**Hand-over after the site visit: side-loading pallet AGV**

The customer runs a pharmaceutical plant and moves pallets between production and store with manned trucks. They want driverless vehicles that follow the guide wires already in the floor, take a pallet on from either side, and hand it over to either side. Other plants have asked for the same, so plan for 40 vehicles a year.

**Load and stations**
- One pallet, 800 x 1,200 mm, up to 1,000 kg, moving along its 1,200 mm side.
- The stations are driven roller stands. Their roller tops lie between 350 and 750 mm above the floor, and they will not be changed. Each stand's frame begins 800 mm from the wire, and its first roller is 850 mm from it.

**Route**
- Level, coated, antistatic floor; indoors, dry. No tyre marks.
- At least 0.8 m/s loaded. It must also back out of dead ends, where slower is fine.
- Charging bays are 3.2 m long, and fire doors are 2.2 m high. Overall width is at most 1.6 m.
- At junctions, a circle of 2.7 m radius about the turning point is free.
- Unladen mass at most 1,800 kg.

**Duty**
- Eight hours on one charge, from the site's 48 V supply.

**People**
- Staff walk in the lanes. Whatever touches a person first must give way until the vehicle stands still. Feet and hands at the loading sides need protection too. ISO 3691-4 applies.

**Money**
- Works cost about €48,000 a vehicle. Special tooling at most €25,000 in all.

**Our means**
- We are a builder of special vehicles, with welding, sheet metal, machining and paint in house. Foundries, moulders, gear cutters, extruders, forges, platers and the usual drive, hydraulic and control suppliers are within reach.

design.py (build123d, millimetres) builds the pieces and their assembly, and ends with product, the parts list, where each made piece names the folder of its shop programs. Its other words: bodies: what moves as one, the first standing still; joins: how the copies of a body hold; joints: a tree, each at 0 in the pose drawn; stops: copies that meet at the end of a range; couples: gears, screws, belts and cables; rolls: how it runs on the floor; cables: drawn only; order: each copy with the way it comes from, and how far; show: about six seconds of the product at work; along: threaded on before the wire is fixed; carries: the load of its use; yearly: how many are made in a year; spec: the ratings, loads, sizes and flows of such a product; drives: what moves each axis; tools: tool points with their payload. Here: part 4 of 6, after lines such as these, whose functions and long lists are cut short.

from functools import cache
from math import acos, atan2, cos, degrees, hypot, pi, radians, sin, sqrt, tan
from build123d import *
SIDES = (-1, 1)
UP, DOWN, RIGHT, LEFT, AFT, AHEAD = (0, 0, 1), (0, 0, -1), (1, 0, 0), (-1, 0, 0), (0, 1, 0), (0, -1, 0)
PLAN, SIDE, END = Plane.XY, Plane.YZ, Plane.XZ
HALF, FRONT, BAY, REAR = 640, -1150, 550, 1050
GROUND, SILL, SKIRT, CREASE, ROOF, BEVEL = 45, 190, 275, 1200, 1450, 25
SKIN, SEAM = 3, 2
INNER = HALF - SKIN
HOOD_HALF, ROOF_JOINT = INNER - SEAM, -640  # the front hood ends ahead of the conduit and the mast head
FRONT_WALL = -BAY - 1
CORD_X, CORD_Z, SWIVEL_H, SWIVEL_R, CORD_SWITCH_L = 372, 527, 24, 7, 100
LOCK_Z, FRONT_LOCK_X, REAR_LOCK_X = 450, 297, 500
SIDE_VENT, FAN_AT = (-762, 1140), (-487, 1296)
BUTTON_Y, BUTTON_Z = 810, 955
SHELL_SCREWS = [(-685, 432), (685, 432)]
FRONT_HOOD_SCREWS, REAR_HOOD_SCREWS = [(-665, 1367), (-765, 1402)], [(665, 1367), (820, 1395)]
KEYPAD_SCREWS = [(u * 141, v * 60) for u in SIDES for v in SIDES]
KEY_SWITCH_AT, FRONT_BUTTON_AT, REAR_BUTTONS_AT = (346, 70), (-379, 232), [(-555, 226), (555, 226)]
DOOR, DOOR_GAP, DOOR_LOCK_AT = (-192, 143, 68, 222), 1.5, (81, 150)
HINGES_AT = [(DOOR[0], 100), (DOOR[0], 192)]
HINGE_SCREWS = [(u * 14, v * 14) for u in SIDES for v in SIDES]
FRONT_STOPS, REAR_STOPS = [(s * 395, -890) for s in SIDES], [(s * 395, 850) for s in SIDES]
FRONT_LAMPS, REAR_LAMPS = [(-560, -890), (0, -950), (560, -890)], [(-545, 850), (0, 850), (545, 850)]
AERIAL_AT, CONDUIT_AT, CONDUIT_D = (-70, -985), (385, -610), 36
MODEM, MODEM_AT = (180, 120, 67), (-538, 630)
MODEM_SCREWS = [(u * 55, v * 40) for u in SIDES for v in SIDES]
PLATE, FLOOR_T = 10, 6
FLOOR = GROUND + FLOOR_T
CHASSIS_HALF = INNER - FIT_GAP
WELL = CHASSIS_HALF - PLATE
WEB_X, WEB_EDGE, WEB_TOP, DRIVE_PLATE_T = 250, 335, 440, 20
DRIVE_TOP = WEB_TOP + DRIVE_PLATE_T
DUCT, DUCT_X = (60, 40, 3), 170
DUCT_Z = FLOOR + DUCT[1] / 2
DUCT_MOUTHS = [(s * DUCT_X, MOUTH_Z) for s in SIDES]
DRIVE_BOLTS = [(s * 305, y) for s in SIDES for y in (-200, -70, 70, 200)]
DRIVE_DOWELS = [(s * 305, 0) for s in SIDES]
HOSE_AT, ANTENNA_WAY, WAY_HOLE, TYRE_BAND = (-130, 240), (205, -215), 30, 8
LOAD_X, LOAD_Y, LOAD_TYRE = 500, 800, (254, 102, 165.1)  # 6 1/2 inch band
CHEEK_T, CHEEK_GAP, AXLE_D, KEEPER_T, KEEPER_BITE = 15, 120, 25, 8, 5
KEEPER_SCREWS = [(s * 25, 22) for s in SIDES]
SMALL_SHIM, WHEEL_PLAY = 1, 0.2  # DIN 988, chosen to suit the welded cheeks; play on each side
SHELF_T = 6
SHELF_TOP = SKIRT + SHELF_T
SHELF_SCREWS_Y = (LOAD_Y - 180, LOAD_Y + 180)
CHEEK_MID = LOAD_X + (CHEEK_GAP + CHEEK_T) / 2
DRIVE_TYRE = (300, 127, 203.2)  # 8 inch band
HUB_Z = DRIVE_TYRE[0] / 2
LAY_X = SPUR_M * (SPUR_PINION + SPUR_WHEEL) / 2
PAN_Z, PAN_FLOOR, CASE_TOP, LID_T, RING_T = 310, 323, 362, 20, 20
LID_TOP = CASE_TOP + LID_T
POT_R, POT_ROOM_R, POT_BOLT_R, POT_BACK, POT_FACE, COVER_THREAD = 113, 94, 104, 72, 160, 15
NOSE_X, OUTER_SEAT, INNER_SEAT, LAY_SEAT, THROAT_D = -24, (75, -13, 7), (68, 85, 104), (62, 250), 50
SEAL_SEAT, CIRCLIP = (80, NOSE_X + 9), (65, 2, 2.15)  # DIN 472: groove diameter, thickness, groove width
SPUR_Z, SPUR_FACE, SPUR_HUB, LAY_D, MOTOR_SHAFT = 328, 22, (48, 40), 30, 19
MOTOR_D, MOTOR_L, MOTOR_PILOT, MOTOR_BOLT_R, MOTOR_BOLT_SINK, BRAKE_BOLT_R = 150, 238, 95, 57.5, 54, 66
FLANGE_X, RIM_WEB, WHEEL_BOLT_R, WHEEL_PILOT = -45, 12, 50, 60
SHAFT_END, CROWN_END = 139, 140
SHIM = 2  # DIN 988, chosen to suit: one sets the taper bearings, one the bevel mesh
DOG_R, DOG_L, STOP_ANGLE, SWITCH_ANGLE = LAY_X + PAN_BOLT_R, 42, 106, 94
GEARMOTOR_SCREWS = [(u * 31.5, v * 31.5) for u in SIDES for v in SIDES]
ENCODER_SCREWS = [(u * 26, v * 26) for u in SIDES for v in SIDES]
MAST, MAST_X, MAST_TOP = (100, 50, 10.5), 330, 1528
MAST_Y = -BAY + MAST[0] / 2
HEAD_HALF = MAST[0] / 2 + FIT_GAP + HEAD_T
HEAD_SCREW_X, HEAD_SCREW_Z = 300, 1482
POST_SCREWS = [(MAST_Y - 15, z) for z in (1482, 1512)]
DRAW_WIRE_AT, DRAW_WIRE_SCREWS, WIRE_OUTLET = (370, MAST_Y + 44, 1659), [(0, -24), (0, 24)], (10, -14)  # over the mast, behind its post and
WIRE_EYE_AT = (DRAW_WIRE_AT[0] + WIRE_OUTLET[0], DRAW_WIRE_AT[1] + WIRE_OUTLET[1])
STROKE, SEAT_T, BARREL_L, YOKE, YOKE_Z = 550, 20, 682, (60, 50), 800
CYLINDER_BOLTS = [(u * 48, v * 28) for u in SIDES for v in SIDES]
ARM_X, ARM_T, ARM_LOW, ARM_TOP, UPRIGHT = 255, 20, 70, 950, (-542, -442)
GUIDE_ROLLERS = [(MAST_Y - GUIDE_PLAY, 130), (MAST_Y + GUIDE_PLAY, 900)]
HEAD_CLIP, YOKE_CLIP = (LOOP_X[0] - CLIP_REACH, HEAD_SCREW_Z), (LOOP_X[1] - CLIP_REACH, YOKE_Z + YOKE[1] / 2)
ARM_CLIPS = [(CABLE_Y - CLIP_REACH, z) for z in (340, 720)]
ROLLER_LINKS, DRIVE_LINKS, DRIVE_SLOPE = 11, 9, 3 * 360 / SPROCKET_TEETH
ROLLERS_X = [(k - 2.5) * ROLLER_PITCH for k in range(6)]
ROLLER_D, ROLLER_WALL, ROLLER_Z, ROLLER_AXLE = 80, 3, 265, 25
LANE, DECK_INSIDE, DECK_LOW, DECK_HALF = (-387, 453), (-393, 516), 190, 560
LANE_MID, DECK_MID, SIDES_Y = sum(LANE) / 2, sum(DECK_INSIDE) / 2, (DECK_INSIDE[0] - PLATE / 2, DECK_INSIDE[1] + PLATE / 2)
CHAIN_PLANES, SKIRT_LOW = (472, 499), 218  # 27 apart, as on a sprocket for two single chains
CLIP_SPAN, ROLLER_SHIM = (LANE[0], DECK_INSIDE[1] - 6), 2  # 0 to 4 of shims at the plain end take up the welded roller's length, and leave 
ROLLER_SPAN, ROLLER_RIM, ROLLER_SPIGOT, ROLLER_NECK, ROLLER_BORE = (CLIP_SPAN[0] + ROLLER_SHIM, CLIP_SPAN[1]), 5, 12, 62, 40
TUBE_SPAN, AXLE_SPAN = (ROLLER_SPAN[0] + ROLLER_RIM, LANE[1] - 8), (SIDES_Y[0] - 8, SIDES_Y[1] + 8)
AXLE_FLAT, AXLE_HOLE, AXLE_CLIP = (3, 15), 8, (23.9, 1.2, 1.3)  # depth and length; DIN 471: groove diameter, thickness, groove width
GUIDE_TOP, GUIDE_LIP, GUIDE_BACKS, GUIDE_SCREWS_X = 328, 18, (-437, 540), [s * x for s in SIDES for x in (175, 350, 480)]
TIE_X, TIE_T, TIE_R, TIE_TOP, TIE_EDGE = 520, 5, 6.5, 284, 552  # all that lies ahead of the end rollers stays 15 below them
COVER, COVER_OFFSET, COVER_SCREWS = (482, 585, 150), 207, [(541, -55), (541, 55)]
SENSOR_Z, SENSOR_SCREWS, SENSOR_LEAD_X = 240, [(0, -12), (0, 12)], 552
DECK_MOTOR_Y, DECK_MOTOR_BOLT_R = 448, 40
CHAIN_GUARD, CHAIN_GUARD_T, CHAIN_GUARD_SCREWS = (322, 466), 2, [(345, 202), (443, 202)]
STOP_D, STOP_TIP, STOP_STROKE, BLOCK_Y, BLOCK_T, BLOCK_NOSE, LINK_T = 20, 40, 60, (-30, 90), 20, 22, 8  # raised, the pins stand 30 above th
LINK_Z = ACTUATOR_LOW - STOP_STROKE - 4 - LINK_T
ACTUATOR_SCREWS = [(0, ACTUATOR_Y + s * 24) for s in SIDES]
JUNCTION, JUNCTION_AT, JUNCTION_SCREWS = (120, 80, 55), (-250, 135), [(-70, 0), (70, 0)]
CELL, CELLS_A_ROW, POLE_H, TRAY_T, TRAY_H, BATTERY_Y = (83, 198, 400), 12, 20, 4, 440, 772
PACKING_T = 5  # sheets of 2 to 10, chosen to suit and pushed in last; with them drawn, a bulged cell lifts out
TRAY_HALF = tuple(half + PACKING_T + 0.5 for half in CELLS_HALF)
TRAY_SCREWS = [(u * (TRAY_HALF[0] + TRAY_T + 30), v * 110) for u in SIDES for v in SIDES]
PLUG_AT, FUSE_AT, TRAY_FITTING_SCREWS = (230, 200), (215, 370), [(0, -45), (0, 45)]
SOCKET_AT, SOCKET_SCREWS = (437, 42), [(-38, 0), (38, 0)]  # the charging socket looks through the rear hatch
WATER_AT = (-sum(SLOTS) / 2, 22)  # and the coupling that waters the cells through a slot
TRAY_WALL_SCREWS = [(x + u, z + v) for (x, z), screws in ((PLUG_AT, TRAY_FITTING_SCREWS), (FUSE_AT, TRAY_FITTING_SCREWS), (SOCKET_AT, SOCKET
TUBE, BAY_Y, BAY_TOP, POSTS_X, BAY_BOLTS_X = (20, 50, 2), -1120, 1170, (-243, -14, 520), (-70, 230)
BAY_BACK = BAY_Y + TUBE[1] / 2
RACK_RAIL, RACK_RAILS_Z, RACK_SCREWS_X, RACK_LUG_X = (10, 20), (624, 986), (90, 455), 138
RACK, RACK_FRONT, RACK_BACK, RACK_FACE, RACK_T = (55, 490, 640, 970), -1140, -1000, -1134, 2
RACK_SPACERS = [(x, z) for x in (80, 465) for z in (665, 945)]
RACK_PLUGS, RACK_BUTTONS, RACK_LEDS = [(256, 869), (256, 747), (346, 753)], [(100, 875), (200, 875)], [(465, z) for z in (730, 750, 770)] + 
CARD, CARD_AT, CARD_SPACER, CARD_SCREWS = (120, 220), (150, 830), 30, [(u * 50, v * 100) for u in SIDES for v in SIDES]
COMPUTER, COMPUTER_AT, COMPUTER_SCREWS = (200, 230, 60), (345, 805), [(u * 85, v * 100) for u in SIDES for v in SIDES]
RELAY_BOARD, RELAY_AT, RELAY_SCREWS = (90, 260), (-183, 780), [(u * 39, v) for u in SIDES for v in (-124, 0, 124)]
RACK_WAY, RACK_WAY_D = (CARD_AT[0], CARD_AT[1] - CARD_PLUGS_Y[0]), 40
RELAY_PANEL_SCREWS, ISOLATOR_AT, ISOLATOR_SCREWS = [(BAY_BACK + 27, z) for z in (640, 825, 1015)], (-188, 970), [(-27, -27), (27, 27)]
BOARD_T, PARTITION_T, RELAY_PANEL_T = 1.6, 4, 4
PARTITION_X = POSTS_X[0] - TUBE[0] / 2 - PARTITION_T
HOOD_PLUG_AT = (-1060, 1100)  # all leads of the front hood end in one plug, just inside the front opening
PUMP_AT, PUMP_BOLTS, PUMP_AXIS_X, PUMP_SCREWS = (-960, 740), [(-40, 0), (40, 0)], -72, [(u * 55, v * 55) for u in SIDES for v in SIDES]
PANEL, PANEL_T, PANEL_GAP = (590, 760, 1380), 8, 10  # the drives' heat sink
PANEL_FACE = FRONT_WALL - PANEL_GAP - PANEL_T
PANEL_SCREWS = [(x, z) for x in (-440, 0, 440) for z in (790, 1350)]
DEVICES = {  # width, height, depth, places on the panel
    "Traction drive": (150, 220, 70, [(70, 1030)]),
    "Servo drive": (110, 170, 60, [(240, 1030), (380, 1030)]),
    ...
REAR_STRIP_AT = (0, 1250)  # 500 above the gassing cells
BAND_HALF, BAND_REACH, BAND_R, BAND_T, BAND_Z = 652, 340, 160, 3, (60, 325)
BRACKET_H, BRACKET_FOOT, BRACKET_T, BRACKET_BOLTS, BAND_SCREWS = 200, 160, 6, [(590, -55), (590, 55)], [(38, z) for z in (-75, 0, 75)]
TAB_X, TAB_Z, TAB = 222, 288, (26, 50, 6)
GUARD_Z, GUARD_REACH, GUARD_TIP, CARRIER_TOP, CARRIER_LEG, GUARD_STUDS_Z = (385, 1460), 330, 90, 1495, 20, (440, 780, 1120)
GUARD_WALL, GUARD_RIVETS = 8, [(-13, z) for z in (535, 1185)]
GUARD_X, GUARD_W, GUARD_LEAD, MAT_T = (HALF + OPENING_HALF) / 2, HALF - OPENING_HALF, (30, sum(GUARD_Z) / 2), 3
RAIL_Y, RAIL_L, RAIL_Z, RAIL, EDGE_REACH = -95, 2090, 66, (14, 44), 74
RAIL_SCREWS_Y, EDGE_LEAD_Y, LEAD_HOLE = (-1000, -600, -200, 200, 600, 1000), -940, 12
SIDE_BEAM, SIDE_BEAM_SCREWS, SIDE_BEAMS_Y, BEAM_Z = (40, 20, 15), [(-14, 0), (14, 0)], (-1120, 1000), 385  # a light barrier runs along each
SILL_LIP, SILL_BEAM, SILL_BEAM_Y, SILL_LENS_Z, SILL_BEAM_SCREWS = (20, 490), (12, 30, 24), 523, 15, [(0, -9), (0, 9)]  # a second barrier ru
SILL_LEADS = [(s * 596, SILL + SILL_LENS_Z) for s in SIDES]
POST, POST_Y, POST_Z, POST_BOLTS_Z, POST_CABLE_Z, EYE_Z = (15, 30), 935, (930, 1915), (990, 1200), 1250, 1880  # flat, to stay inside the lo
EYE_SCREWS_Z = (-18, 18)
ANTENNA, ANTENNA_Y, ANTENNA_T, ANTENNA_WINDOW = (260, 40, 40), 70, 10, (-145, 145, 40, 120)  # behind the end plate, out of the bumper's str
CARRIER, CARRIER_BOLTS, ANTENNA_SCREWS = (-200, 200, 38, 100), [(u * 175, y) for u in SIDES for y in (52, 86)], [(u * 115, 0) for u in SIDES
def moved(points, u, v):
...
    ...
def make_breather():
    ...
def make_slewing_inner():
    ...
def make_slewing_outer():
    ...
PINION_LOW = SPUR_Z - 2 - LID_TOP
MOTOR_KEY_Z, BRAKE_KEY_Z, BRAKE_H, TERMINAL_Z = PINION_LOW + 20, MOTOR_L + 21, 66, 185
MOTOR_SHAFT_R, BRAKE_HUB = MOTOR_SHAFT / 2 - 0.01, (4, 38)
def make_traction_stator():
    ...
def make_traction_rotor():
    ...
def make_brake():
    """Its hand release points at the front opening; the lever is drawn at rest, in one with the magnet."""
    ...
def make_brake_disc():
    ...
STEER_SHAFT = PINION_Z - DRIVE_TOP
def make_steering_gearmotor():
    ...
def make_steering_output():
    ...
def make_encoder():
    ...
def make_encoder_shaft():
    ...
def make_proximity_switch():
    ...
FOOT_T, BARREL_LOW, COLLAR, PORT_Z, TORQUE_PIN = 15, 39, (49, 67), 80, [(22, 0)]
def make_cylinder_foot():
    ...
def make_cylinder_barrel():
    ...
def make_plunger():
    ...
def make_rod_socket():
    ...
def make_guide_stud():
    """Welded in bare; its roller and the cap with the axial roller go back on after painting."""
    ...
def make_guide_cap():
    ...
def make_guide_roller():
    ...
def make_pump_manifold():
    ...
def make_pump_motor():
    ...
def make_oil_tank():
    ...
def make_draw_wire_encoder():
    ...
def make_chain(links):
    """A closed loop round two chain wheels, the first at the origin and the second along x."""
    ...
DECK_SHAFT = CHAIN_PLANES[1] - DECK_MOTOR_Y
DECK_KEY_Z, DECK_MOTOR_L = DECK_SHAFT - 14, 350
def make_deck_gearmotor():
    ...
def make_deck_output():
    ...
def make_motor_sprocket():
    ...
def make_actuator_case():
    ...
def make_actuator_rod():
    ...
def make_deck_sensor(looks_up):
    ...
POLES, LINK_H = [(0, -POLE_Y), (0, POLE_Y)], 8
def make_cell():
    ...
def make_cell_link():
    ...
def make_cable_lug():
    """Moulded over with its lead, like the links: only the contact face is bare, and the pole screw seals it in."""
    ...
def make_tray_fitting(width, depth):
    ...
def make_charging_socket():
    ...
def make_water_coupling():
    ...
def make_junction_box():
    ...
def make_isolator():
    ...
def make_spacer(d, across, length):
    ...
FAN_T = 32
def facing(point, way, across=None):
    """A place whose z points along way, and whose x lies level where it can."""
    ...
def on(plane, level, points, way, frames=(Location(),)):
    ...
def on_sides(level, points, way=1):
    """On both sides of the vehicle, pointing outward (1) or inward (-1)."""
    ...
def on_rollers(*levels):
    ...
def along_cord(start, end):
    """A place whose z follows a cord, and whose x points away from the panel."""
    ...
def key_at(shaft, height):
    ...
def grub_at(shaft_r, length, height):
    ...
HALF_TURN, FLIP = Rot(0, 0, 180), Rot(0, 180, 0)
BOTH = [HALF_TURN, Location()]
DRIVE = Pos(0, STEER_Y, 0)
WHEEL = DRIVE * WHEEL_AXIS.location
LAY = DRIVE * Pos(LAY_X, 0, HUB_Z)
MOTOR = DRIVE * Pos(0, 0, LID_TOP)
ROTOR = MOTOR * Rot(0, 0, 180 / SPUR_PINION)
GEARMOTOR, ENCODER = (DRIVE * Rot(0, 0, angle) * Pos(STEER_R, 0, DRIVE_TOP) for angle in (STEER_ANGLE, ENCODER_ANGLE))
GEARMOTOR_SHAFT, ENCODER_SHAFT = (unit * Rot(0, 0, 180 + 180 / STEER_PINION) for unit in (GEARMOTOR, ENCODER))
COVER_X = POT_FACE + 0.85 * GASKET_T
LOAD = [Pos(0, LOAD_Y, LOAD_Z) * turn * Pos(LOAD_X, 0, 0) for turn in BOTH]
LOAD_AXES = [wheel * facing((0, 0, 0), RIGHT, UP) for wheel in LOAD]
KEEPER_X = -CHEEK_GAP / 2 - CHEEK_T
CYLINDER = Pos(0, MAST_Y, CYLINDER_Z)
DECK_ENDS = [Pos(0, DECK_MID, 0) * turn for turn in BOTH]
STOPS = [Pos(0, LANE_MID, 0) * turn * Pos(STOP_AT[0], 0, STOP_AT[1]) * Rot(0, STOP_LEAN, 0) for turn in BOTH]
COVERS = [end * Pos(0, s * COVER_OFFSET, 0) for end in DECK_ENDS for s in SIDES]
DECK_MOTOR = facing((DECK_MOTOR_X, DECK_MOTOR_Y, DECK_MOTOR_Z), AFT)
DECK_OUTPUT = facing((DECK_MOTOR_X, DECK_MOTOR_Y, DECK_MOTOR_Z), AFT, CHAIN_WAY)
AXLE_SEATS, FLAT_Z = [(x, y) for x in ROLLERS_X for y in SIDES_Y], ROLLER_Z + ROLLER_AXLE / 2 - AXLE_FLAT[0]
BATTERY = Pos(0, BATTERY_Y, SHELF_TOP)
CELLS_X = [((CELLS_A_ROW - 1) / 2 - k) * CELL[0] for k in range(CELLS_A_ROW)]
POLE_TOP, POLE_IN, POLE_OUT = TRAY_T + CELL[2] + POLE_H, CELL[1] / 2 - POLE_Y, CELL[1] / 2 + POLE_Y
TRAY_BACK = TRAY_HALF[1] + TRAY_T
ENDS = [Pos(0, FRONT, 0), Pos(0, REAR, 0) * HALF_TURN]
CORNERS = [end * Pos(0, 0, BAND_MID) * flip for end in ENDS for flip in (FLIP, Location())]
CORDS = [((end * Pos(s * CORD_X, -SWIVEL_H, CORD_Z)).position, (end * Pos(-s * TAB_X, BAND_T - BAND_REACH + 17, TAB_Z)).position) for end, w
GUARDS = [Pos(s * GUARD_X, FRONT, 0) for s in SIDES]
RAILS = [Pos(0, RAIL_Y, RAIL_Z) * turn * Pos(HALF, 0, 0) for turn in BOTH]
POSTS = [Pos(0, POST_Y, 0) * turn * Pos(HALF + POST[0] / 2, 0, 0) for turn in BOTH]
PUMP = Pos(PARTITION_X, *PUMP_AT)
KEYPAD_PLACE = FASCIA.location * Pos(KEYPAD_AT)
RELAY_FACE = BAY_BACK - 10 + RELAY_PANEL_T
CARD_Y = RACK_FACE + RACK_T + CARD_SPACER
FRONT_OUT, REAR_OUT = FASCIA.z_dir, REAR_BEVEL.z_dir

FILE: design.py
GRILLES = on_sides(HALF, [SIDE_VENT]) + on(END, BAY, [FAN_AT], AHEAD)

# What sits in a 22.3 hole: its piece, the sheet that carries it, and its places
PANEL_ITEMS = [
    ("Stop button", "front hood", on(PLAN, ROOF, FRONT_STOPS, UP)), ("Stop button", "rear hood", on(PLAN, ROOF, REAR_STOPS, UP)),
    ("Lamp", "front hood", on(PLAN, ROOF, FRONT_LAMPS, UP)), ("Lamp", "rear hood", on(PLAN, ROOF, REAR_LAMPS, UP)),
    ("Radio aerial", "front hood", on(PLAN, ROOF, [AERIAL_AT], UP)),
    ("Push button", "front hood", on(FASCIA, 0, [FRONT_BUTTON_AT], FRONT_OUT)), ("Push button", "rear hood", on(REAR_BEVEL, 0, REAR_BUTTONS_AT, REAR_OUT)),
    ("Push button", "front shell", on_sides(HALF, [(-BUTTON_Y, BUTTON_Z)])), ("Push button", "rear shell", on_sides(HALF, [(BUTTON_Y, BUTTON_Z)])),
    ("Key switch", "front hood", on(FASCIA, 0, [KEY_SWITCH_AT], FRONT_OUT)), ("Door lock", "door", on(FASCIA, 0, [DOOR_LOCK_AT], FRONT_OUT)),
    ("Rack plug", "rack face", on(END, RACK_FACE, RACK_PLUGS, AHEAD)),
    ("Cord swivel", "lower panel", on(END, FRONT, [(s * CORD_X, CORD_Z) for s in SIDES], AHEAD)), ("Cord swivel", "rear hood", on(END, REAR, [(s * CORD_X, CORD_Z) for s in SIDES], AFT)),
]
GRIP, RING_NUT_H = {"rack face": RACK_T}, 6
WASHER_T, SMALL_WASHER_T, FUSE_WASHER_T = 2.5, 1.6, 0.8
THICK_WASHER = {6: (6.4, 17, 3), 10: (10.5, 28, 4)}  # DIN 6340

places = {
    # chassis
    "Floor plate": [Pos(0, 0, GROUND)],
    "Side plate": [Pos(-CHASSIS_HALF, 0, 0), Pos(WELL, 0, 0)],
    "End plate": ENDS,
    "Front bulkhead": [Pos(0, -BAY - PLATE, 0)],
    "Rear bulkhead": [Pos(0, BAY, 0)],
    "Drive web": [DRIVE * turn for turn in BOTH],
    "Wheel cheek": [Pos(s * LOAD_X + x, LOAD_Y, 0) for s in SIDES for x in (KEEPER_X, CHEEK_GAP / 2)],
    "Duct": [Pos(s * DUCT_X, 0, DUCT_Z) for s in SIDES],
    "Mast rail": [Pos(0, MAST_Y, 0) * turn * Pos(MAST_X, 0, 0) for turn in BOTH],
    "Mast brace": [Pos(0, MAST_Y, 0) * turn for turn in BOTH],
    "Cylinder seat": [Pos(0, MAST_Y, FLOOR)],
    "Battery shelf": [Location()],

    "Weld nut": on(PLAN, SKIRT, moved(TRAY_SCREWS, 0, BATTERY_Y), DOWN) + on(END, REAR - SKIN - SHELF_T, [(s * REAR_LOCK_X, LOCK_Z) for s in SIDES], AHEAD),
    "Large grommet": on(END, -BAY - PLATE, DUCT_MOUTHS + [HOSE_AT], AHEAD) + on(END, BAY + PLATE, DUCT_MOUTHS, AFT) + on(PLAN, DRIVE_TOP, [ANTENNA_WAY], UP, [DRIVE]) + on(SIDE, ARM_X, [JUNCTION_AT], LEFT),
    "Rail grommet": on_sides(WELL, [(RAIL_Y + EDGE_LEAD_Y, RAIL_Z)], -1),
    "Sill grommet": on(END, -BAY - PLATE, SILL_LEADS, AHEAD) + on(END, BAY + PLATE, SILL_LEADS, AFT),
    # load wheels
    "Wheel hub": [axis * Pos(0, 0, -LOAD_TYRE[1] / 2) for axis in LOAD_AXES],
    "Load tyre": LOAD_AXES, "Load tyre band": LOAD_AXES,
    "Wheel bearing inner": [axis * Pos(0, 0, z) for axis in LOAD_AXES for z in (-LOAD_TYRE[1] / 2, LOAD_TYRE[1] / 2 - LOAD_BEARING[2])],
    "Bearing spacer": [axis * Pos(0, 0, LOAD_BEARING[2] - LOAD_TYRE[1] / 2) for axis in LOAD_AXES],
    "Wheel spacer": [axis * Pos(0, 0, z) for axis in LOAD_AXES for z in (SMALL_SHIM + WHEEL_PLAY - CHEEK_GAP / 2, LOAD_TYRE[1] / 2)],
    "Small shim": [axis * Pos(0, 0, z) for axis in LOAD_AXES for z in (WHEEL_PLAY - CHEEK_GAP / 2, CHEEK_GAP / 2 - WHEEL_PLAY - SMALL_SHIM)],
    "Wheel pin": [axis * Pos(0, 0, KEEPER_X - KEEPER_T - AXLE_END) for axis in LOAD_AXES],
    "Keeper": [wheel * Pos(KEEPER_X, 0, 0) for wheel in LOAD],
    # drive unit
    "Gear case": [DRIVE],
    "Case lid": [DRIVE * Pos(0, 0, CASE_TOP)],
    "Lid dowel": on(PLAN, CASE_TOP - 12, LID_DOWELS, UP, [DRIVE]),
    "Cover gasket": [DRIVE * Pos(POT_FACE, 0, HUB_Z)],
    "Case cover": [DRIVE * Pos(COVER_X, 0, HUB_Z)],
    "Oil plug": on(SIDE, COVER_X + CASE_COVER_T, moved(OIL_PLUGS, 0, HUB_Z), RIGHT, [DRIVE]),
    "Breather": on(SIDE, COVER_X + CASE_COVER_T, moved([BREATHER_AT], 0, HUB_Z), RIGHT, [DRIVE]),
    "Wheel shaft": [WHEEL], "Rim": [WHEEL], "Drive tyre": [WHEEL], "Drive tyre band": [WHEEL],
    "Shaft seal": [WHEEL * Pos(0, 0, SEAL_SEAT[1]) * FLIP],
    "Hub bearing inner": [WHEEL * Pos(0, 0, OUTER_SEAT[1])],
    "Crown bearing inner": [WHEEL * Pos(0, 0, INNER_SEAT[1])],
    "Crown wheel": [WHEEL * Pos(0, 0, LAY_X)],
    "Shim": [WHEEL * Pos(0, 0, x) for x in (INNER_SEAT[1] - SHIM, INNER_SEAT[2])],
    "Crown washer": [WHEEL * Pos(0, 0, CROWN_END)],
    "Bevel pinion": [LAY], "Pinion shim": [LAY * Pos(0, 0, LAY_SEAT[1] - SMALL_SHIM - HUB_Z)],
    "Lay bearing inner": [LAY * Pos(0, 0, LAY_SEAT[1] - HUB_Z)],
    "Circlip": [LAY * Pos(0, 0, CIRCLIP_TOP - CIRCLIP[1] - HUB_Z)],
    "Lay spacer": [LAY * Pos(0, 0, LAY_SEAT[1] + LAY_BEARING[2] - HUB_Z)],
    "Spur wheel": [LAY * Pos(0, 0, SPUR_Z - HUB_Z)],
    "Spur key": [LAY * key_at(LAY_D, SPUR_KEY_Z)], "Gear key": [DECK_OUTPUT * key_at(25, DECK_KEY_Z)],
    "Lock nut": [LAY * Pos(0, 0, SPUR_TOP)],
    "Lid bearing inner": [LAY * Pos(0, 0, JOURNAL)],
    "Traction stator": [MOTOR], "Traction rotor": [ROTOR],
    "Motor pinion": [ROTOR * Pos(0, 0, PINION_LOW)],
    "Motor key": [ROTOR * key_at(MOTOR_SHAFT, z) for z in (MOTOR_KEY_Z, BRAKE_KEY_Z)],
    "Brake": [MOTOR * Pos(0, 0, MOTOR_L)], "Brake disc": [ROTOR * Pos(0, 0, MOTOR_L)],
    "Ring gear": [MOTOR], "Ring dowel": on(PLAN, -12, RING_DOWELS, UP, [MOTOR]),
    "Slewing inner": [MOTOR * Pos(0, 0, RING_T)], "Slewing outer": [MOTOR * Pos(0, 0, RING_T)],
    "Stop dog": on(PLAN, LID_TOP, [(DOG_R, 0)], UP, [DRIVE]) + on(PLAN, WEB_TOP, HARD_STOPS, DOWN, [DRIVE]),
    "Drive plate": [DRIVE * Pos(0, 0, WEB_TOP)],
    "Drive dowel": on(PLAN, WEB_TOP - PLATE, DRIVE_DOWELS, UP, [DRIVE]),
    "Steering gearmotor": [GEARMOTOR], "Steering output": [GEARMOTOR_SHAFT],
    "Steering pinion": [GEARMOTOR_SHAFT * Pos(0, 0, STEER_SHAFT)],
    "Steering key": [GEARMOTOR_SHAFT * key_at(22, STEER_SHAFT + 26)],
    "Steering encoder": [ENCODER], "Encoder shaft": [ENCODER_SHAFT],
    "Encoder pinion": [ENCODER_SHAFT * Pos(0, 0, STEER_SHAFT)],
    "Proximity switch": on(PLAN, DRIVE_TOP, END_SWITCHES, UP, [DRIVE]),
    "Sensor nut": on(PLAN, DRIVE_TOP, END_SWITCHES, UP, [DRIVE]) + on(END, RACK_FACE + RACK_T, RACK_BUTTONS, AFT),
    # lift
    **dict.fromkeys(("Cylinder foot", "Cylinder barrel", "Plunger", "Rod socket"), [CYLINDER]), "Yoke nut": [Pos(0, MAST_Y, YOKE_Z + YOKE[1])],
    "Carriage arm": [Pos(-ARM_X - ARM_T, 0, 0), Pos(ARM_X, 0, 0)],
    "Yoke": [Pos(0, MAST_Y, YOKE_Z + YOKE[1] / 2)],
    **{name: on_sides(ARM_X + ARM_T, GUIDE_ROLLERS) for name in ("Guide stud", "Guide roller", "Guide cap")},
    "Mast head": [Pos(0, MAST_Y, 0)], "Encoder post": [Location()], "Height encoder": [Pos(DRAW_WIRE_AT)],
    "Head shim": [facing((s * HEAD_SCREW_X, MAST_Y + way * MAST[0] / 2, HEAD_SCREW_Z), (0, way, 0), (-s, 0, 0)) for s in SIDES for way in SIDES],
    "Head washer": [facing((s * HEAD_SCREW_X, MAST_Y + way * HEAD_HALF, HEAD_SCREW_Z), (0, way, 0)) for way in SIDES for s in SIDES],
    "Cable clip": on(END, MAST_Y + HEAD_HALF, [HEAD_CLIP], AFT) + on(END, MAST_Y + YOKE[0] / 2, [YOKE_CLIP], AFT) + on(SIDE, ARM_X, ARM_CLIPS, LEFT),
    "Pump manifold": [PUMP], "Pump motor": [PUMP * Pos(PUMP_AXIS_X, 0, 40)], "Oil tank": [PUMP * Pos(PUMP_AXIS_X, 0, -40)],
    # deck
    "Deck side": [Pos(0, DECK_INSIDE[0] - PLATE, 0), Pos(0, DECK_INSIDE[1], 0)],
    "End tie": DECK_ENDS, "Stop gusset": [Pos(0, LANE_MID, 0) * turn for turn in BOTH],
    "Motor plate": [Pos(0, DECK_MOTOR_Y, 0)], "Chain guard": [Location()],
    "Motor washer": on(PLAN, PLATE, DECK_MOTOR_BOLTS, UP, [DECK_MOTOR]),
    **dict.fromkeys(("Stop block", "Stop bush", "Stop actuator", "Actuator rod"), STOPS),
    "Stop pin": [stop * Pos(0, 0, LINK_Z + LINK_T) for stop in STOPS],
    "Stop link": [stop * Pos(0, 0, LINK_Z) for stop in STOPS],
    "Sensor cover": [cover * Pos(0, 0, TIE_TOP) for cover in COVERS],
    "Station link": COVERS[0::2], "Photocell": COVERS[1::2],
    "Front guide": [Location()], "Rear guide": [Location()],
    "Roller tube": on_rollers(TUBE_SPAN[0]), "Roller axle": on_rollers(AXLE_SPAN[0]), "Roller disc": on_rollers(ROLLER_SPAN[0]), "Roller sprocket": on_rollers(TUBE_SPAN[1]),
    "Roller bearing inner": on_rollers(ROLLER_SPAN[0], ROLLER_SPAN[1] - ROLLER_BEARING[2]),
    "Axle clip": on_rollers(CLIP_SPAN[0] - AXLE_CLIP[1], CLIP_SPAN[1]), "Roller shim": on_rollers(CLIP_SPAN[0]),
    "Axle washer": on(PLAN, FLAT_Z, AXLE_SEATS, UP),
    "Roller chain": [facing((x, CHAIN_PLANES[k % 2], ROLLER_Z), AFT) for k, x in enumerate(ROLLERS_X[:-1])],
    "Drive chain": [DECK_OUTPUT * Pos(0, 0, DECK_SHAFT)], "Motor sprocket": [DECK_OUTPUT * Pos(0, 0, DECK_SHAFT)],
    "Deck gearmotor": [DECK_MOTOR], "Deck output": [DECK_OUTPUT],
    "Junction box": on(SIDE, ARM_X + ARM_T, [JUNCTION_AT], RIGHT),
    # battery
    "Tray": [BATTERY],
    "Tray wall": [BATTERY * Pos(0, y, 0) for y in (-TRAY_BACK, TRAY_HALF[1])],
    "Tray foot": [BATTERY * turn * Pos(TRAY_HALF[0] + TRAY_T, 0, 0) for turn in BOTH],
    "Cell": [BATTERY * Pos(x, s * CELL[1] / 2, TRAY_T) for s in SIDES for x in CELLS_X],
    "Side packing": [BATTERY * turn * Pos(0, TRAY_HALF[1] - PACKING_T, 0) for turn in BOTH], "End packing": [BATTERY * turn * Pos(TRAY_HALF[0] - PACKING_T, 0, 0) for turn in BOTH],
    # the links zigzag from row to row, so that plus and minus lie at opposite ends of the tray, and neighbouring poles differ by 8 V at most
    "Cell link": [BATTERY * Pos(x - CELL[0] / 2, SIDES[k % 2] * POLE_OUT, POLE_TOP) for k, x in enumerate(CELLS_X[:-1])] + [BATTERY * Pos(x, 0, POLE_TOP) * Rot(0, 0, 90) for x in CELLS_X],
    "Cable lug": [BATTERY * Pos(s * CELLS_X[0], POLE_OUT, POLE_TOP) * turn for s, turn in zip(SIDES, BOTH)],
    "Battery plug": on(END, TRAY_BACK, [PLUG_AT], AFT, [BATTERY]),
    "Main fuse": on(END, TRAY_BACK, [FUSE_AT], AFT, [BATTERY]),
    "Charging socket": on(END, TRAY_BACK, [SOCKET_AT], AFT, [BATTERY]),
    "Water coupling": on(END, TRAY_BACK, [WATER_AT], AFT, [BATTERY]),
    "Fuse washer": on(END, TRAY_BACK + 6, TRAY_WALL_SCREWS, AFT, [BATTERY]),
    # equipment bay
    "Bay sill": [Pos(0, BAY_Y, DRIVE_TOP + TUBE[0] / 2)], "Bay beam": [Pos(0, BAY_Y, BAY_TOP + TUBE[0] / 2)],
    "Bay post": [Pos(x, BAY_Y, 0) for x in POSTS_X],
    "Rack rail": [Pos(0, RACK_FRONT + RACK_RAIL[0] / 2, z) for z in RACK_RAILS_Z],
    "Partition": [Pos(PARTITION_X, 0, 0)],
    "Relay panel": [Pos(0, BAY_BACK, 0)],
    "Board standoff": on(END, BAY_BACK + RELAY_PANEL_T, moved(RELAY_SCREWS, *RELAY_AT), AHEAD),
    "Relay board": on(END, RELAY_FACE, [RELAY_AT], AHEAD),
    "Isolator": on(END, BAY_BACK, [ISOLATOR_AT], AHEAD),
    "Rack case": [Location()], "Rack face": [Location()],
    "Rack grommet": on(END, RACK_BACK, [RACK_WAY], AFT),
    "Rack spacer": on(END, RACK_FACE + RACK_T, RACK_SPACERS, AFT),
    "Card spacer": on(END, RACK_FACE + RACK_T, moved(CARD_SCREWS, *CARD_AT), AFT),
    "Input card": on(END, CARD_Y, [CARD_AT], AFT),
    "Computer": on(END, RACK_BACK - RACK_T, [COMPUTER_AT], AHEAD),
    "Rack button": on(END, RACK_FACE, RACK_BUTTONS, AHEAD),
    "Status LED": on(END, RACK_FACE + RACK_T + 1, RACK_LEDS, AHEAD),
    "Drive panel": [Pos(0, PANEL_FACE, 0)],
    "Panel standoff": on(END, FRONT_WALL, PANEL_SCREWS, AHEAD) + on(END, BAY, REAR_STRIP_SCREWS, AFT),
    **{name: on(END, PANEL_FACE, at, AHEAD) for name, (*_, at) in DEVICES.items()},
    # housings
    "Front shell": [Location()], "Rear shell": [Location()], "Front hood": [Location()], "Rear hood": [Location()],
    "Lower panel": [Pos(0, FRONT, 0)],
    "Sill cover": BOTH, "Roof strip": [Location()],
    "Shell shim": [facing((s * CHASSIS_HALF, y, z), (s, 0, 0), DOWN) for s in SIDES for y, z in SHELL_SCREWS],
    "Rail shim": [facing((s * CHASSIS_HALF, RAIL_Y + y, RAIL_Z), (s, 0, 0), UP) for s in SIDES for y in RAIL_SCREWS_Y],
    "Hood shim": [turn * Pos(s * (INNER - SEAM / 2), 0, 0) for turn in BOTH for s in SIDES],
    "Shell washer": on_sides(HALF, SHELL_SCREWS), "Hood washer": on_sides(HALF, FRONT_HOOD_SCREWS) + on_sides(HALF, REAR_HOOD_SCREWS),
    "Hood connector": on(SIDE, BEAM_SPAN[0], [HOOD_PLUG_AT], RIGHT),
    "Clinch nut": on_sides(HOOD_HALF - SKIN, FRONT_HOOD_SCREWS, -1) + on_sides(HOOD_HALF - SKIN, REAR_HOOD_SCREWS, -1) + on(PLAN, GUIDE_TOP - SKIN, [WIRE_EYE_AT], DOWN),
    "Panel washer": on(END, 0, [(s * FRONT_LOCK_X, LOCK_Z) for s in SIDES], AHEAD, ENDS[:1]) + on(END, 0, [(s * REAR_LOCK_X, LOCK_Z) for s in SIDES], AHEAD, ENDS[1:]),
    "Small grommet": on(END, FRONT + SKIN, [(s * (GUARD_X + GUARD_LEAD[0]), GUARD_LEAD[1]) for s in SIDES], AFT) + on_sides(INNER, [(POST_Y, POST_CABLE_Z)], -1),
    "Conduit grommet": on(PLAN, ROOF, [CONDUIT_AT], UP),
    "Door": [FASCIA.location], "Door stop": [FASCIA.location],
    **dict.fromkeys(("Hinge leaf", "Hinge flap"), on(FASCIA, 0, HINGES_AT, FRONT_OUT)),
    **dict.fromkeys(("Lock plug", "Lock cam"), on(FASCIA, 0, [DOOR_LOCK_AT], FRONT_OUT)),
    "Keypad": [KEYPAD_PLACE], "Key mat": [KEYPAD_PLACE], "Lamp keys": [KEYPAD_PLACE], "Display": [KEYPAD_PLACE],
    "Modem": on(PLAN, ROOF, [MODEM_AT], UP),
    "Grille": GRILLES,
    "Fan": on(END, BAY + SKIN, [FAN_AT], AFT), "Fan guard": on(END, BAY + SKIN + FAN_T, [FAN_AT], AFT),
    **{name: [place for piece, _, at in PANEL_ITEMS if piece == name for place in at] for name, *_ in PANEL_ITEMS},
    "Ring nut": [place * Pos(0, 0, -GRIP.get(sheet, SKIN) - RING_NUT_H) for _, sheet, at in PANEL_ITEMS for place in at],
    # bumpers, guards, rails and posts
    "Bumper band": ENDS, "Bumper bracket": CORNERS, "Clamp strip": CORNERS,
    "Edge trim": [end * Pos(0, 0, z) * flip for end in ENDS for z, flip in zip(BAND_Z, (FLIP, Location()))],
    "Cord tab": on(END, -BAND_REACH, [(s * TAB_X, TAB_Z) for s in SIDES], AHEAD, ENDS),
    "Cord switch": [along_cord(*cord) for cord in CORDS],
    "Eye bolt": on(END, BAND_T - BAND_REACH, [(s * TAB_X, TAB_Z) for s in SIDES], AFT, ENDS) + on(PLAN, GUIDE_TOP, [WIRE_EYE_AT], UP),
    **dict.fromkeys(("Antenna carrier", "Antenna fender"), [end * Pos(0, 0, GROUND) for end in ENDS]),
    "Antenna": [end * Pos(0, ANTENNA_Y, GROUND) for end in ENDS],
    "Carrier washer": on(PLAN, GROUND - ANTENNA_T, CARRIER_BOLTS + moved(ANTENNA_SCREWS, 0, ANTENNA_Y), DOWN, ENDS),
    "Guard carrier": GUARDS,
    "Guard": [at * Pos(0, 0, sum(GUARD_Z) / 2) * flip for at, flip in zip(GUARDS, (FLIP, Location()))],
    "Contact strip": [at * Pos(s * sum(GUARD_NOSE) / 2, 0, 0) for at, s in zip(GUARDS, SIDES)],
    "Guard stud": on(END, -SKIN, [(0, z) for z in GUARD_STUDS_Z], AFT, GUARDS),
    "Guard rivet": [at * place for at in GUARDS for place in on_sides(GUARD_W / 2, GUARD_RIVETS)],
    "Nut": on(END, SKIN, [(0, z) for z in GUARD_STUDS_Z], AFT, GUARDS) + on_sides(INNER, [(POST_Y, z) for z in POST_BOLTS_Z], -1),
    "Side rail": RAILS, "Safety edge": RAILS,
    "Side beam": [facing((s * HALF, y, BEAM_Z), (s, 0, 0), look) for y, look in zip(SIDE_BEAMS_Y, (AFT, AHEAD)) for s in SIDES],
    "Sill beam": [turn * Pos(s * (WELL + PLATE / 2), SILL_BEAM_Y, SILL) for turn in BOTH for s in SIDES],
    "Sensor post": POSTS,
    "Height sensor": [facing((s * HALF, POST_Y, EYE_Z), (-s, 0, 0), AHEAD) for s in SIDES],
}
places["Terminal strip"] += on(END, BAY + PANEL_GAP, [REAR_STRIP_AT], AFT)
for bearing in ("Wheel", "Hub", "Crown", "Lay", "Lid", "Roller"):
    places[f"{bearing} bearing outer"] = places[f"{bearing} bearing inner"]

SCREWS = {  # standard, thread, length, places
    "Keeper bolt": (HEX, 8, 20, on(SIDE, KEEPER_X - KEEPER_T, KEEPER_SCREWS, LEFT, LOAD)),
    "Shelf bolt": (HEX, 6, 20, on(PLAN, SHELF_TOP, [(s * CHEEK_MID, y) for s in SIDES for y in SHELF_SCREWS_Y], UP)),
    "Wheel bolt": (HEX, 12, 25, on(PLAN, FLANGE_X - RIM_WEB, WHEEL_BOLTS, DOWN, [WHEEL])),
    "Crown bolt": (HEX, 12, 30, [WHEEL * Pos(0, 0, CROWN_END + 6)]),
    "Cover bolt": (HEX, 6, 25, on(SIDE, COVER_X + CASE_COVER_T, moved(COVER_BOLTS, 0, HUB_Z), RIGHT, [DRIVE])),
    "Lid screw": (CAP, 8, 20, on(PLAN, LID_TOP - COUNTERBORE[1], LID_SCREWS, UP, [DRIVE])),
    "Motor screw": (CAP, 8, 200, on(PLAN, MOTOR_L - MOTOR_BOLT_SINK, MOTOR_SCREWS, UP, [MOTOR])),
    "Brake screw": (CAP, 6, 80, on(PLAN, MOTOR_L + BRAKE_H, BRAKE_SCREWS, UP, [MOTOR])),
    "Dog screw": (CAP, 8, 70, on(PLAN, LID_TOP + DOG_L, [(DOG_R, 0)], UP, [DRIVE])),
    "Stop screw": (CAP, 8, 55, on(PLAN, WEB_TOP - DOG_L, HARD_STOPS, DOWN, [DRIVE])),
    "Inner race screw": (CAP, 12, 70, on(PLAN, RING_T + 36, SLEW_INNER, UP, [MOTOR])),
    "Outer race screw": (CAP, 12, 45, on(PLAN, DRIVE_TOP, SLEW_OUTER, UP, [DRIVE])),
    "Drive bolt": (HEX, 10, 30, on(PLAN, DRIVE_TOP, DRIVE_BOLTS, UP, [DRIVE])),
    "Gearmotor screw": (CAP, 6, 25, on(PLAN, 10, GEARMOTOR_SCREWS, UP, [GEARMOTOR])),
    "Encoder screw": (CAP, 5, 16, on(PLAN, 5, ENCODER_SCREWS, UP, [ENCODER])),
    "Pinion set screw": (GRUB, 5, 8, [ROTOR * grub_at(MOTOR_SHAFT_R, 8, PINION_LOW + MOTOR_GEAR[7])]),
    "Hub set screw": (GRUB, 6, 10, [GEARMOTOR_SHAFT * grub_at(10.99, 10, STEER_SHAFT + STEER_GEAR[7]), ENCODER_SHAFT * grub_at(4, 10, STEER_SHAFT + ENCODER_GEAR[7]), DECK_OUTPUT * grub_at(12.49, 10, DECK_SHAFT - 16)]),
    "Cylinder bolt": (CAP, 10, 30, on(PLAN, FOOT_T, CYLINDER_BOLTS, UP, [CYLINDER])),
    "Head screw": (BUTTON, 10, 25, [at * Pos(0, 0, THICK_WASHER[10][2]) for at in places["Head washer"]]),
    "Post bolt": (HEX, 8, 12, on(SIDE, MAST_X + 4, POST_SCREWS, RIGHT)),
    "Draw wire screw": (CAP, 5, 12, on(END, 4, DRAW_WIRE_SCREWS, AFT, [Pos(DRAW_WIRE_AT)])),
    "Pump bolt": (HEX, 10, 20, on(SIDE, PARTITION_T, PUMP_BOLTS, RIGHT, [PUMP])),
    "Pump screw": (CAP, 6, 16, on(PLAN, 6, PUMP_SCREWS, UP, places["Pump motor"]) + on(PLAN, -6, PUMP_SCREWS, DOWN, places["Oil tank"])),
    "Clip screw": (CAP, 5, 10, [clip * Pos(0, 0, 2) for clip in places["Cable clip"]]),
    "Axle screw": (CAP, 6, 35, on(PLAN, FLAT_Z + SMALL_WASHER_T, AXLE_SEATS, UP)),
    "Deck motor screw": (HEX, 8, 25, on(PLAN, PLATE + SMALL_WASHER_T, DECK_MOTOR_BOLTS, UP, [DECK_MOTOR])),
    "Chain guard screw": (HEX, 6, 12, on(END, DECK_INSIDE[1] + PLATE + CHAIN_GUARD_T, CHAIN_GUARD_SCREWS, AFT)),
    "Guide screw": (BUTTON, 5, 12, on(PLAN, GUIDE_TOP, [(x, y) for y in SIDES_Y for x in GUIDE_SCREWS_X], UP)),
    "Cover screw": (BUTTON, 5, 8, on(PLAN, TIE_TOP + SKIN, COVER_SCREWS, UP, COVERS)),
    "Sensor screw": (CAP, 4, 12, on(SIDE, TIE_X, moved(SENSOR_SCREWS, 0, SENSOR_Z), LEFT, COVERS)),
    "Actuator screw": (CAP, 5, 30, on(PLAN, 0, ACTUATOR_SCREWS, UP, STOPS)),
    "Link screw": (CAP, 6, 20, on(PLAN, LINK_Z, LINK_SCREWS, DOWN, STOPS)),
    "Tray bolt": (HEX, 10, 20, on(PLAN, TRAY_FOOT[1], TRAY_SCREWS, UP, [BATTERY])),
    "Pole bolt": (HEX, 10, 20, on(PLAN, POLE_TOP + LINK_H, [(x, s * y) for x in CELLS_X for s in SIDES for y in (POLE_IN, POLE_OUT)], UP, [BATTERY])),
    "Fuse screw": (CAP, 4, 10, [at * Pos(0, 0, FUSE_WASHER_T) for at in places["Fuse washer"]]),
    "Bay bolt": (HEX, 8, 35, on(PLAN, DRIVE_TOP + TUBE[0], [(x, BAY_Y) for x in BAY_BOLTS_X], UP)),
    "Relay panel screw": (CAP, 4, 8, on(SIDE, BEAM_SPAN[0] + RELAY_PANEL_T, RELAY_PANEL_SCREWS, RIGHT)),
    "Relay board screw": (CAP, 3, 8, on(END, RELAY_FACE - BOARD_T, moved(RELAY_SCREWS, *RELAY_AT), AHEAD)),
    "Isolator screw": (BUTTON, 4, 8, on(END, BAY_BACK - 4, moved(ISOLATOR_SCREWS, *ISOLATOR_AT), AHEAD)),
    "Rack screw": (BUTTON, 4, 10, on(END, RACK_FRONT - RACK_T, [(x, z) for x in RACK_SCREWS_X for z in RACK_RAILS_Z], AHEAD)),

    "Rack face screw": (BUTTON, 4, 8, on(END, RACK_FACE, RACK_SPACERS, AHEAD)),
    "Rack back screw": (BUTTON, 4, 8, on(END, RACK_BACK, RACK_SPACERS + moved(COMPUTER_SCREWS, *COMPUTER_AT), AFT)),
    "Card post screw": (CAP, 3, 8, on(END, RACK_FACE, moved(CARD_SCREWS, *CARD_AT), AHEAD)),
    "Card screw": (CAP, 3, 8, on(END, CARD_Y + BOARD_T, moved(CARD_SCREWS, *CARD_AT), AFT)),
    "Panel screw": (CAP, 5, 16, on(END, PANEL_FACE, PANEL_SCREWS, AHEAD)),
    "Device screw": (CAP, 5, 12, on(END, PANEL_FACE - 4, PANEL_DEVICE_SCREWS, AHEAD) + on(END, BAY + PANEL_GAP + 4, REAR_STRIP_SCREWS, AFT)),
    "Junction screw": (CAP, 5, 12, on(PLAN, 4, JUNCTION_SCREWS, UP, places["Junction box"])),
    "Shell screw": (BUTTON, 10, 20, [at * Pos(0, 0, THICK_WASHER[10][2]) for at in places["Shell washer"]]),
    "Hood screw": (BUTTON, 6, 16, [at * Pos(0, 0, THICK_WASHER[6][2]) for at in places["Hood washer"]]),
    "Connector screw": (CAP, 4, 10, on(PLAN, 6, TRAY_FITTING_SCREWS, UP, places["Hood connector"])),
    "Lower panel screw": (BUTTON, 10, 25, [at * Pos(0, 0, WASHER_T) for at in places["Panel washer"][:2]]),
    "Rear hood screw": (BUTTON, 10, 20, [at * Pos(0, 0, WASHER_T) for at in places["Panel washer"][2:]]),
    "Hinge screw": (BUTTON, 3, 6, [at for half in (HINGE_SCREWS[:2], HINGE_SCREWS[2:]) for at in on(PLAN, 3, half, UP, places["Hinge leaf"])]),
    "Keypad screw": (CAP, 3, 8, on(PLAN, -SKIN, KEYPAD_SCREWS, DOWN, [KEYPAD_PLACE])),
    "Modem screw": (CAP, 4, 10, on(PLAN, -SKIN, MODEM_SCREWS, DOWN, places["Modem"])),
    "Grille screw": (BUTTON, 3, 10, on(PLAN, 6, GRILLE_SCREWS, UP, GRILLES)),
    "Fan screw": (CAP, 3, 40, on(PLAN, 2, FAN_SCREWS, UP, places["Fan guard"])),
    "Bracket bolt": (HEX, 8, 16, on(END, -BRACKET_T, BRACKET_BOLTS, AHEAD, CORNERS)),
    "Band screw": (BUTTON, 6, 12, on(SIDE, BAND_HALF + BAND_T + SKIN, BAND_SCREWS, RIGHT, CORNERS)),
    "Carrier screw": (BUTTON, 6, 20, on(PLAN, GROUND - ANTENNA_T - SMALL_WASHER_T, CARRIER_BOLTS, DOWN, ENDS)),
    "Antenna screw": (BUTTON, 6, 20, on(PLAN, GROUND - ANTENNA_T - SMALL_WASHER_T, moved(ANTENNA_SCREWS, 0, ANTENNA_Y), DOWN, ENDS)),
    "Rail screw": (BUTTON, 6, 20, on(SIDE, 3, [(y, 0) for y in RAIL_SCREWS_Y], RIGHT, RAILS)),
    "Sill beam screw": (CAP, 4, 30, on(PLAN, SILL_BEAM[2], SILL_BEAM_SCREWS, UP, places["Sill beam"])),
    "Side beam screw": (CAP, 3, 16, on(PLAN, SIDE_BEAM[2] - HEADS[CAP][3][1], SIDE_BEAM_SCREWS, UP, places["Side beam"])),
    "Sensor post screw": (CAP, 6, 16, on(SIDE, POST_WALL - POST[0] / 2, [(0, z) for z in POST_BOLTS_Z], RIGHT, POSTS)),
    "Height sensor screw": (CAP, 3, 35, on(SIDE, -POST[0] / 2 - 31, [(0, EYE_Z + z) for z in EYE_SCREWS_Z], LEFT, POSTS)),
}
places.update({name: at for name, (*_, at) in SCREWS.items()})


def copies(name, piece=None):
    piece = make_screw(*SCREWS[name][:3]) if piece is None else piece
    return [place * piece for place in places[name]]


if __name__ == "__main__":
    assembly = Compound(children=[
        *copies("Floor plate", make_floor_plate()),  # Floor plate
        *copies("Side plate", make_side_plate()),  # Side plate
        *copies("End plate", make_end_plate()),  # End plate
        *copies("Front bulkhead", make_front_bulkhead()),  # Front bulkhead
        *copies("Rear bulkhead", make_rear_bulkhead()),  # Rear bulkhead
        *copies("Drive web", make_drive_web()),  # Drive web
        *copies("Wheel cheek", make_wheel_cheek()),  # Wheel cheek
        *copies("Duct", make_duct()),  # Duct
        *copies("Mast rail", make_mast_rail()),  # Mast rail
        *copies("Mast brace", make_mast_brace()),  # Mast brace
        *copies("Cylinder seat", make_cylinder_seat()),  # Cylinder seat
        *copies("Battery shelf", make_battery_shelf()),  # Battery shelf
        *copies("Weld nut", make_nut(10, 16, 8.4)),  # Weld nut
        *copies("Large grommet", make_grommet(WAY_HOLE, 26, PLATE)),  # Large grommet
        *copies("Rail grommet", make_grommet(LEAD_HOLE, 7, HALF - WELL)),  # Rail grommet
        *copies("Sill grommet", make_grommet(LEAD_HOLE, 7, PLATE + SKIN)),  # Sill grommet
        *copies("Wheel hub", make_wheel_hub()),  # Wheel hub
        *copies("Load tyre", make_tyre(*LOAD_TYRE)),  # Load tyre
        *copies("Load tyre band", make_tyre_band(*LOAD_TYRE[1:])),  # Load tyre band
        *copies("Wheel bearing inner", make_inner_ring(*LOAD_BEARING)),  # Wheel bearing inner
        *copies("Bearing spacer", make_bearing_spacer()),  # Bearing spacer
        *copies("Wheel spacer", make_wheel_spacer()),  # Wheel spacer
        *copies("Small shim", make_sleeve(25.1, 35, SMALL_SHIM)),  # Small shim
        *copies("Wheel pin", make_wheel_pin()),  # Wheel pin
        *copies("Keeper", make_keeper()),  # Keeper
        *copies("Gear case", make_gear_case()),  # Gear case
        *copies("Case lid", make_case_lid()),  # Case lid
        *copies("Lid dowel", make_dowel(8, 24)),  # Lid dowel
        *copies("Cover gasket", make_cover_gasket()),  # Cover gasket
        *copies("Case cover", make_case_cover()),  # Case cover
        *copies("Oil plug", make_oil_plug()),  # Oil plug
        *copies("Breather", make_breather()),  # Breather
        *copies("Wheel shaft", make_wheel_shaft()),  # Wheel shaft
        *copies("Rim", make_rim()),  # Rim
        *copies("Drive tyre", make_tyre(*DRIVE_TYRE)),  # Drive tyre
        *copies("Drive tyre band", make_tyre_band(*DRIVE_TYRE[1:])),  # Drive tyre band
        *copies("Shaft seal", make_shaft_seal()),  # Shaft seal
        *copies("Hub bearing inner", make_inner_ring(*HUB_BEARINGS[0])),  # Hub bearing inner
        *copies("Crown bearing inner", make_inner_ring(*HUB_BEARINGS[1])),  # Crown bearing inner
        *copies("Crown wheel", make_crown_wheel()),  # Crown wheel
        *copies("Shim", make_sleeve(CROWN_JOURNAL + 0.1, 50, SHIM)),  # Shim
        *copies("Crown washer", make_crown_washer()),  # Crown washer
        *copies("Bevel pinion", make_bevel_pinion()),  # Bevel pinion
        *copies("Pinion shim", make_sleeve(LAY_D + 0.1, 42, SMALL_SHIM)),  # Pinion shim
        *copies("Lay bearing inner", make_inner_ring(*LAY_BEARING)),  # Lay bearing inner
        *copies("Circlip", make_circlip(54, CIRCLIP[0], CIRCLIP[1])),  # Circlip
        *copies("Lay spacer", make_lay_spacer()),  # Lay spacer
        *copies("Spur wheel", make_spur_wheel()),  # Spur wheel
        *copies("Spur key", make_key(LAY_D)),  # Spur key
        *copies("Gear key", make_key(25)),  # Gear key
        *copies("Lock nut", make_nut(LAY_D, 41, 7, 8)),  # Lock nut
        *copies("Lid bearing inner", make_inner_ring(*LID_BEARING)),  # Lid bearing inner
        *copies("Traction stator", make_traction_stator()),  # Traction stator
        *copies("Traction rotor", make_traction_rotor()),  # Traction rotor
        *copies("Motor pinion", make_motor_pinion()),  # Motor pinion
        *copies("Motor key", make_key(MOTOR_SHAFT)),  # Motor key
        *copies("Brake", make_brake()),  # Brake
        *copies("Brake disc", make_brake_disc()),  # Brake disc
        *copies("Ring gear", make_ring_gear()),  # Ring gear
        *copies("Ring dowel", make_dowel(8, 24)),  # Ring dowel
        *copies("Slewing inner", make_slewing_inner()),  # Slewing inner
        *copies("Slewing outer", make_slewing_outer()),  # Slewing outer
        *copies("Stop dog", make_stop_dog()),  # Stop dog
        *copies("Drive plate", make_drive_plate()),  # Drive plate
        *copies("Drive dowel", make_dowel(8, 28)),  # Drive dowel
        *copies("Steering gearmotor", make_steering_gearmotor()),  # Steering gearmotor
        *copies("Steering output", make_steering_output()),  # Steering output
        *copies("Steering pinion", make_steering_pinion()),  # Steering pinion
        *copies("Steering key", make_key(22)),  # Steering key
        *copies("Steering encoder", make_encoder()),  # Steering encoder
        *copies("Encoder shaft", make_encoder_shaft()),  # Encoder shaft
        *copies("Encoder pinion", make_encoder_pinion()),  # Encoder pinion
        *copies("Proximity switch", make_proximity_switch()),  # Proximity switch
        *copies("Sensor nut", make_nut(12, 18, 6)),  # Sensor nut
        *copies("Cylinder foot", make_cylinder_foot()),  # Cylinder foot
        *copies("Cylinder barrel", make_cylinder_barrel()),  # Cylinder barrel
        *copies("Plunger", make_plunger()),  # Plunger
        *copies("Rod socket", make_rod_socket()),  # Rod socket
        *copies("Carriage arm", make_carriage_arm()),  # Carriage arm
        *copies("Yoke", make_yoke()),  # Yoke
        *copies("Yoke nut", make_nut(12, 18, 10.8)),  # Yoke nut
        *copies("Guide stud", make_guide_stud()),  # Guide stud
        *copies("Guide roller", make_guide_roller()),  # Guide roller
        *copies("Guide cap", make_guide_cap()),  # Guide cap
        *copies("Mast head", make_mast_head()),  # Mast head
        *copies("Head shim", make_slotted_shim()),  # Head shim
        *copies("Head washer", make_sleeve(*THICK_WASHER[10])),  # Head washer
        *copies("Encoder post", make_encoder_post()),  # Encoder post
        *copies("Height encoder", make_draw_wire_encoder()),  # Height encoder
        *copies("Cable clip", make_cable_clip()),  # Cable clip
        *copies("Pump manifold", make_pump_manifold()),  # Pump manifold
        *copies("Pump motor", make_pump_motor()),  # Pump motor
        *copies("Oil tank", make_oil_tank()),  # Oil tank
        *copies("Deck side", make_deck_side()),  # Deck side
        *copies("End tie", make_end_tie()),  # End tie
        *copies("Stop gusset", make_stop_gusset()),  # Stop gusset
        *copies("Motor plate", make_motor_plate()),  # Motor plate
        *copies("Chain guard", make_chain_guard()),  # Chain guard
        *copies("Motor washer", make_sleeve(8.4, 16, SMALL_WASHER_T)),  # Motor washer
        *copies("Stop block", make_stop_block()),  # Stop block
        *copies("Stop bush", make_stop_bush()),  # Stop bush
        *copies("Stop pin", make_stop_pin()),  # Stop pin
        *copies("Stop link", make_stop_link()),  # Stop link
        *copies("Stop actuator", make_actuator_case()),  # Stop actuator
        *copies("Actuator rod", make_actuator_rod()),  # Actuator rod
        *copies("Sensor cover", make_sensor_cover()),  # Sensor cover
        *copies("Station link", make_deck_sensor(False)),  # Station link
        *copies("Photocell", make_deck_sensor(True)),  # Photocell
        *copies("Front guide", make_front_guide()),  # Front guide
        *copies("Rear guide", make_rear_guide()),  # Rear guide
        *copies("Roller tube", make_roller_tube()),  # Roller tube
        *copies("Roller axle", make_roller_axle()),  # Roller axle
        *copies("Roller disc", make_roller_disc()),  # Roller disc
        *copies("Roller sprocket", make_roller_sprocket()),  # Roller sprocket
        *copies("Roller bearing inner", make_inner_ring(*ROLLER_BEARING)),  # Roller bearing inner
        *copies("Axle clip", make_circlip(AXLE_CLIP[0], 30, AXLE_CLIP[1])),  # Axle clip
        *copies("Roller shim", make_sleeve(ROLLER_AXLE + 0.1, 32, ROLLER_SHIM)),  # Roller shim
        *copies("Axle washer", make_sleeve(6.4, 12, SMALL_WASHER_T)),  # Axle washer
        *copies("Roller chain", make_chain(ROLLER_LINKS)),  # Roller chain
        *copies("Drive chain", make_chain(DRIVE_LINKS)),  # Drive chain
        *copies("Motor sprocket", make_motor_sprocket()),  # Motor sprocket
        *copies("Deck gearmotor", make_deck_gearmotor()),  # Deck gearmotor
        *copies("Deck output", make_deck_output()),  # Deck output
        *copies("Junction box", make_junction_box()),  # Junction box
        *copies("Tray", make_tray()),  # Tray
        *copies("Tray wall", make_tray_wall()),  # Tray wall
        *copies("Tray foot", make_tray_foot()),  # Tray foot
        *copies("Cell", make_cell()),  # Cell
        *copies("Side packing", make_side_packing()),  # Side packing
        *copies("End packing", make_end_packing()),  # End packing
        *copies("Cell link", make_cell_link()),  # Cell link
        *copies("Cable lug", make_cable_lug()),  # Cable lug
        *copies("Battery plug", make_tray_fitting(56, 28)),  # Battery plug
        *copies("Main fuse", make_tray_fitting(40, 40)),  # Main fuse
        *copies("Charging socket", make_charging_socket()),  # Charging socket
        *copies("Water coupling", make_water_coupling()),  # Water coupling
        *copies("Fuse washer", make_sleeve(4.3, 9, FUSE_WASHER_T)),  # Fuse washer
        *copies("Bay sill", make_bay_sill()),  # Bay sill
        *copies("Bay beam", make_bay_beam()),  # Bay beam
        *copies("Bay post", make_bay_post()),  # Bay post
        *copies("Rack rail", make_rack_rail()),  # Rack rail
        *copies("Partition", make_partition()),  # Partition
        *copies("Relay panel", make_relay_panel()),  # Relay panel
        *copies("Board standoff", make_sleeve(3, STANDOFF_HOLE[3], 10)),  # Board standoff
        *copies("Relay board", make_relay_board()),  # Relay board
        *copies("Isolator", make_isolator()),  # Isolator
        *copies("Rack case", make_rack_case()),  # Rack case
        *copies("Rack face", make_rack_face()),  # Rack face
        *copies("Rack grommet", make_grommet(RACK_WAY_D, 34, 4)),  # Rack grommet
        *copies("Rack spacer", make_spacer(4, 8, RACK_BACK - RACK_FACE - 2 * RACK_T)),  # Rack spacer
        *copies("Card spacer", make_spacer(3, 5.5, CARD_SPACER)),  # Card spacer
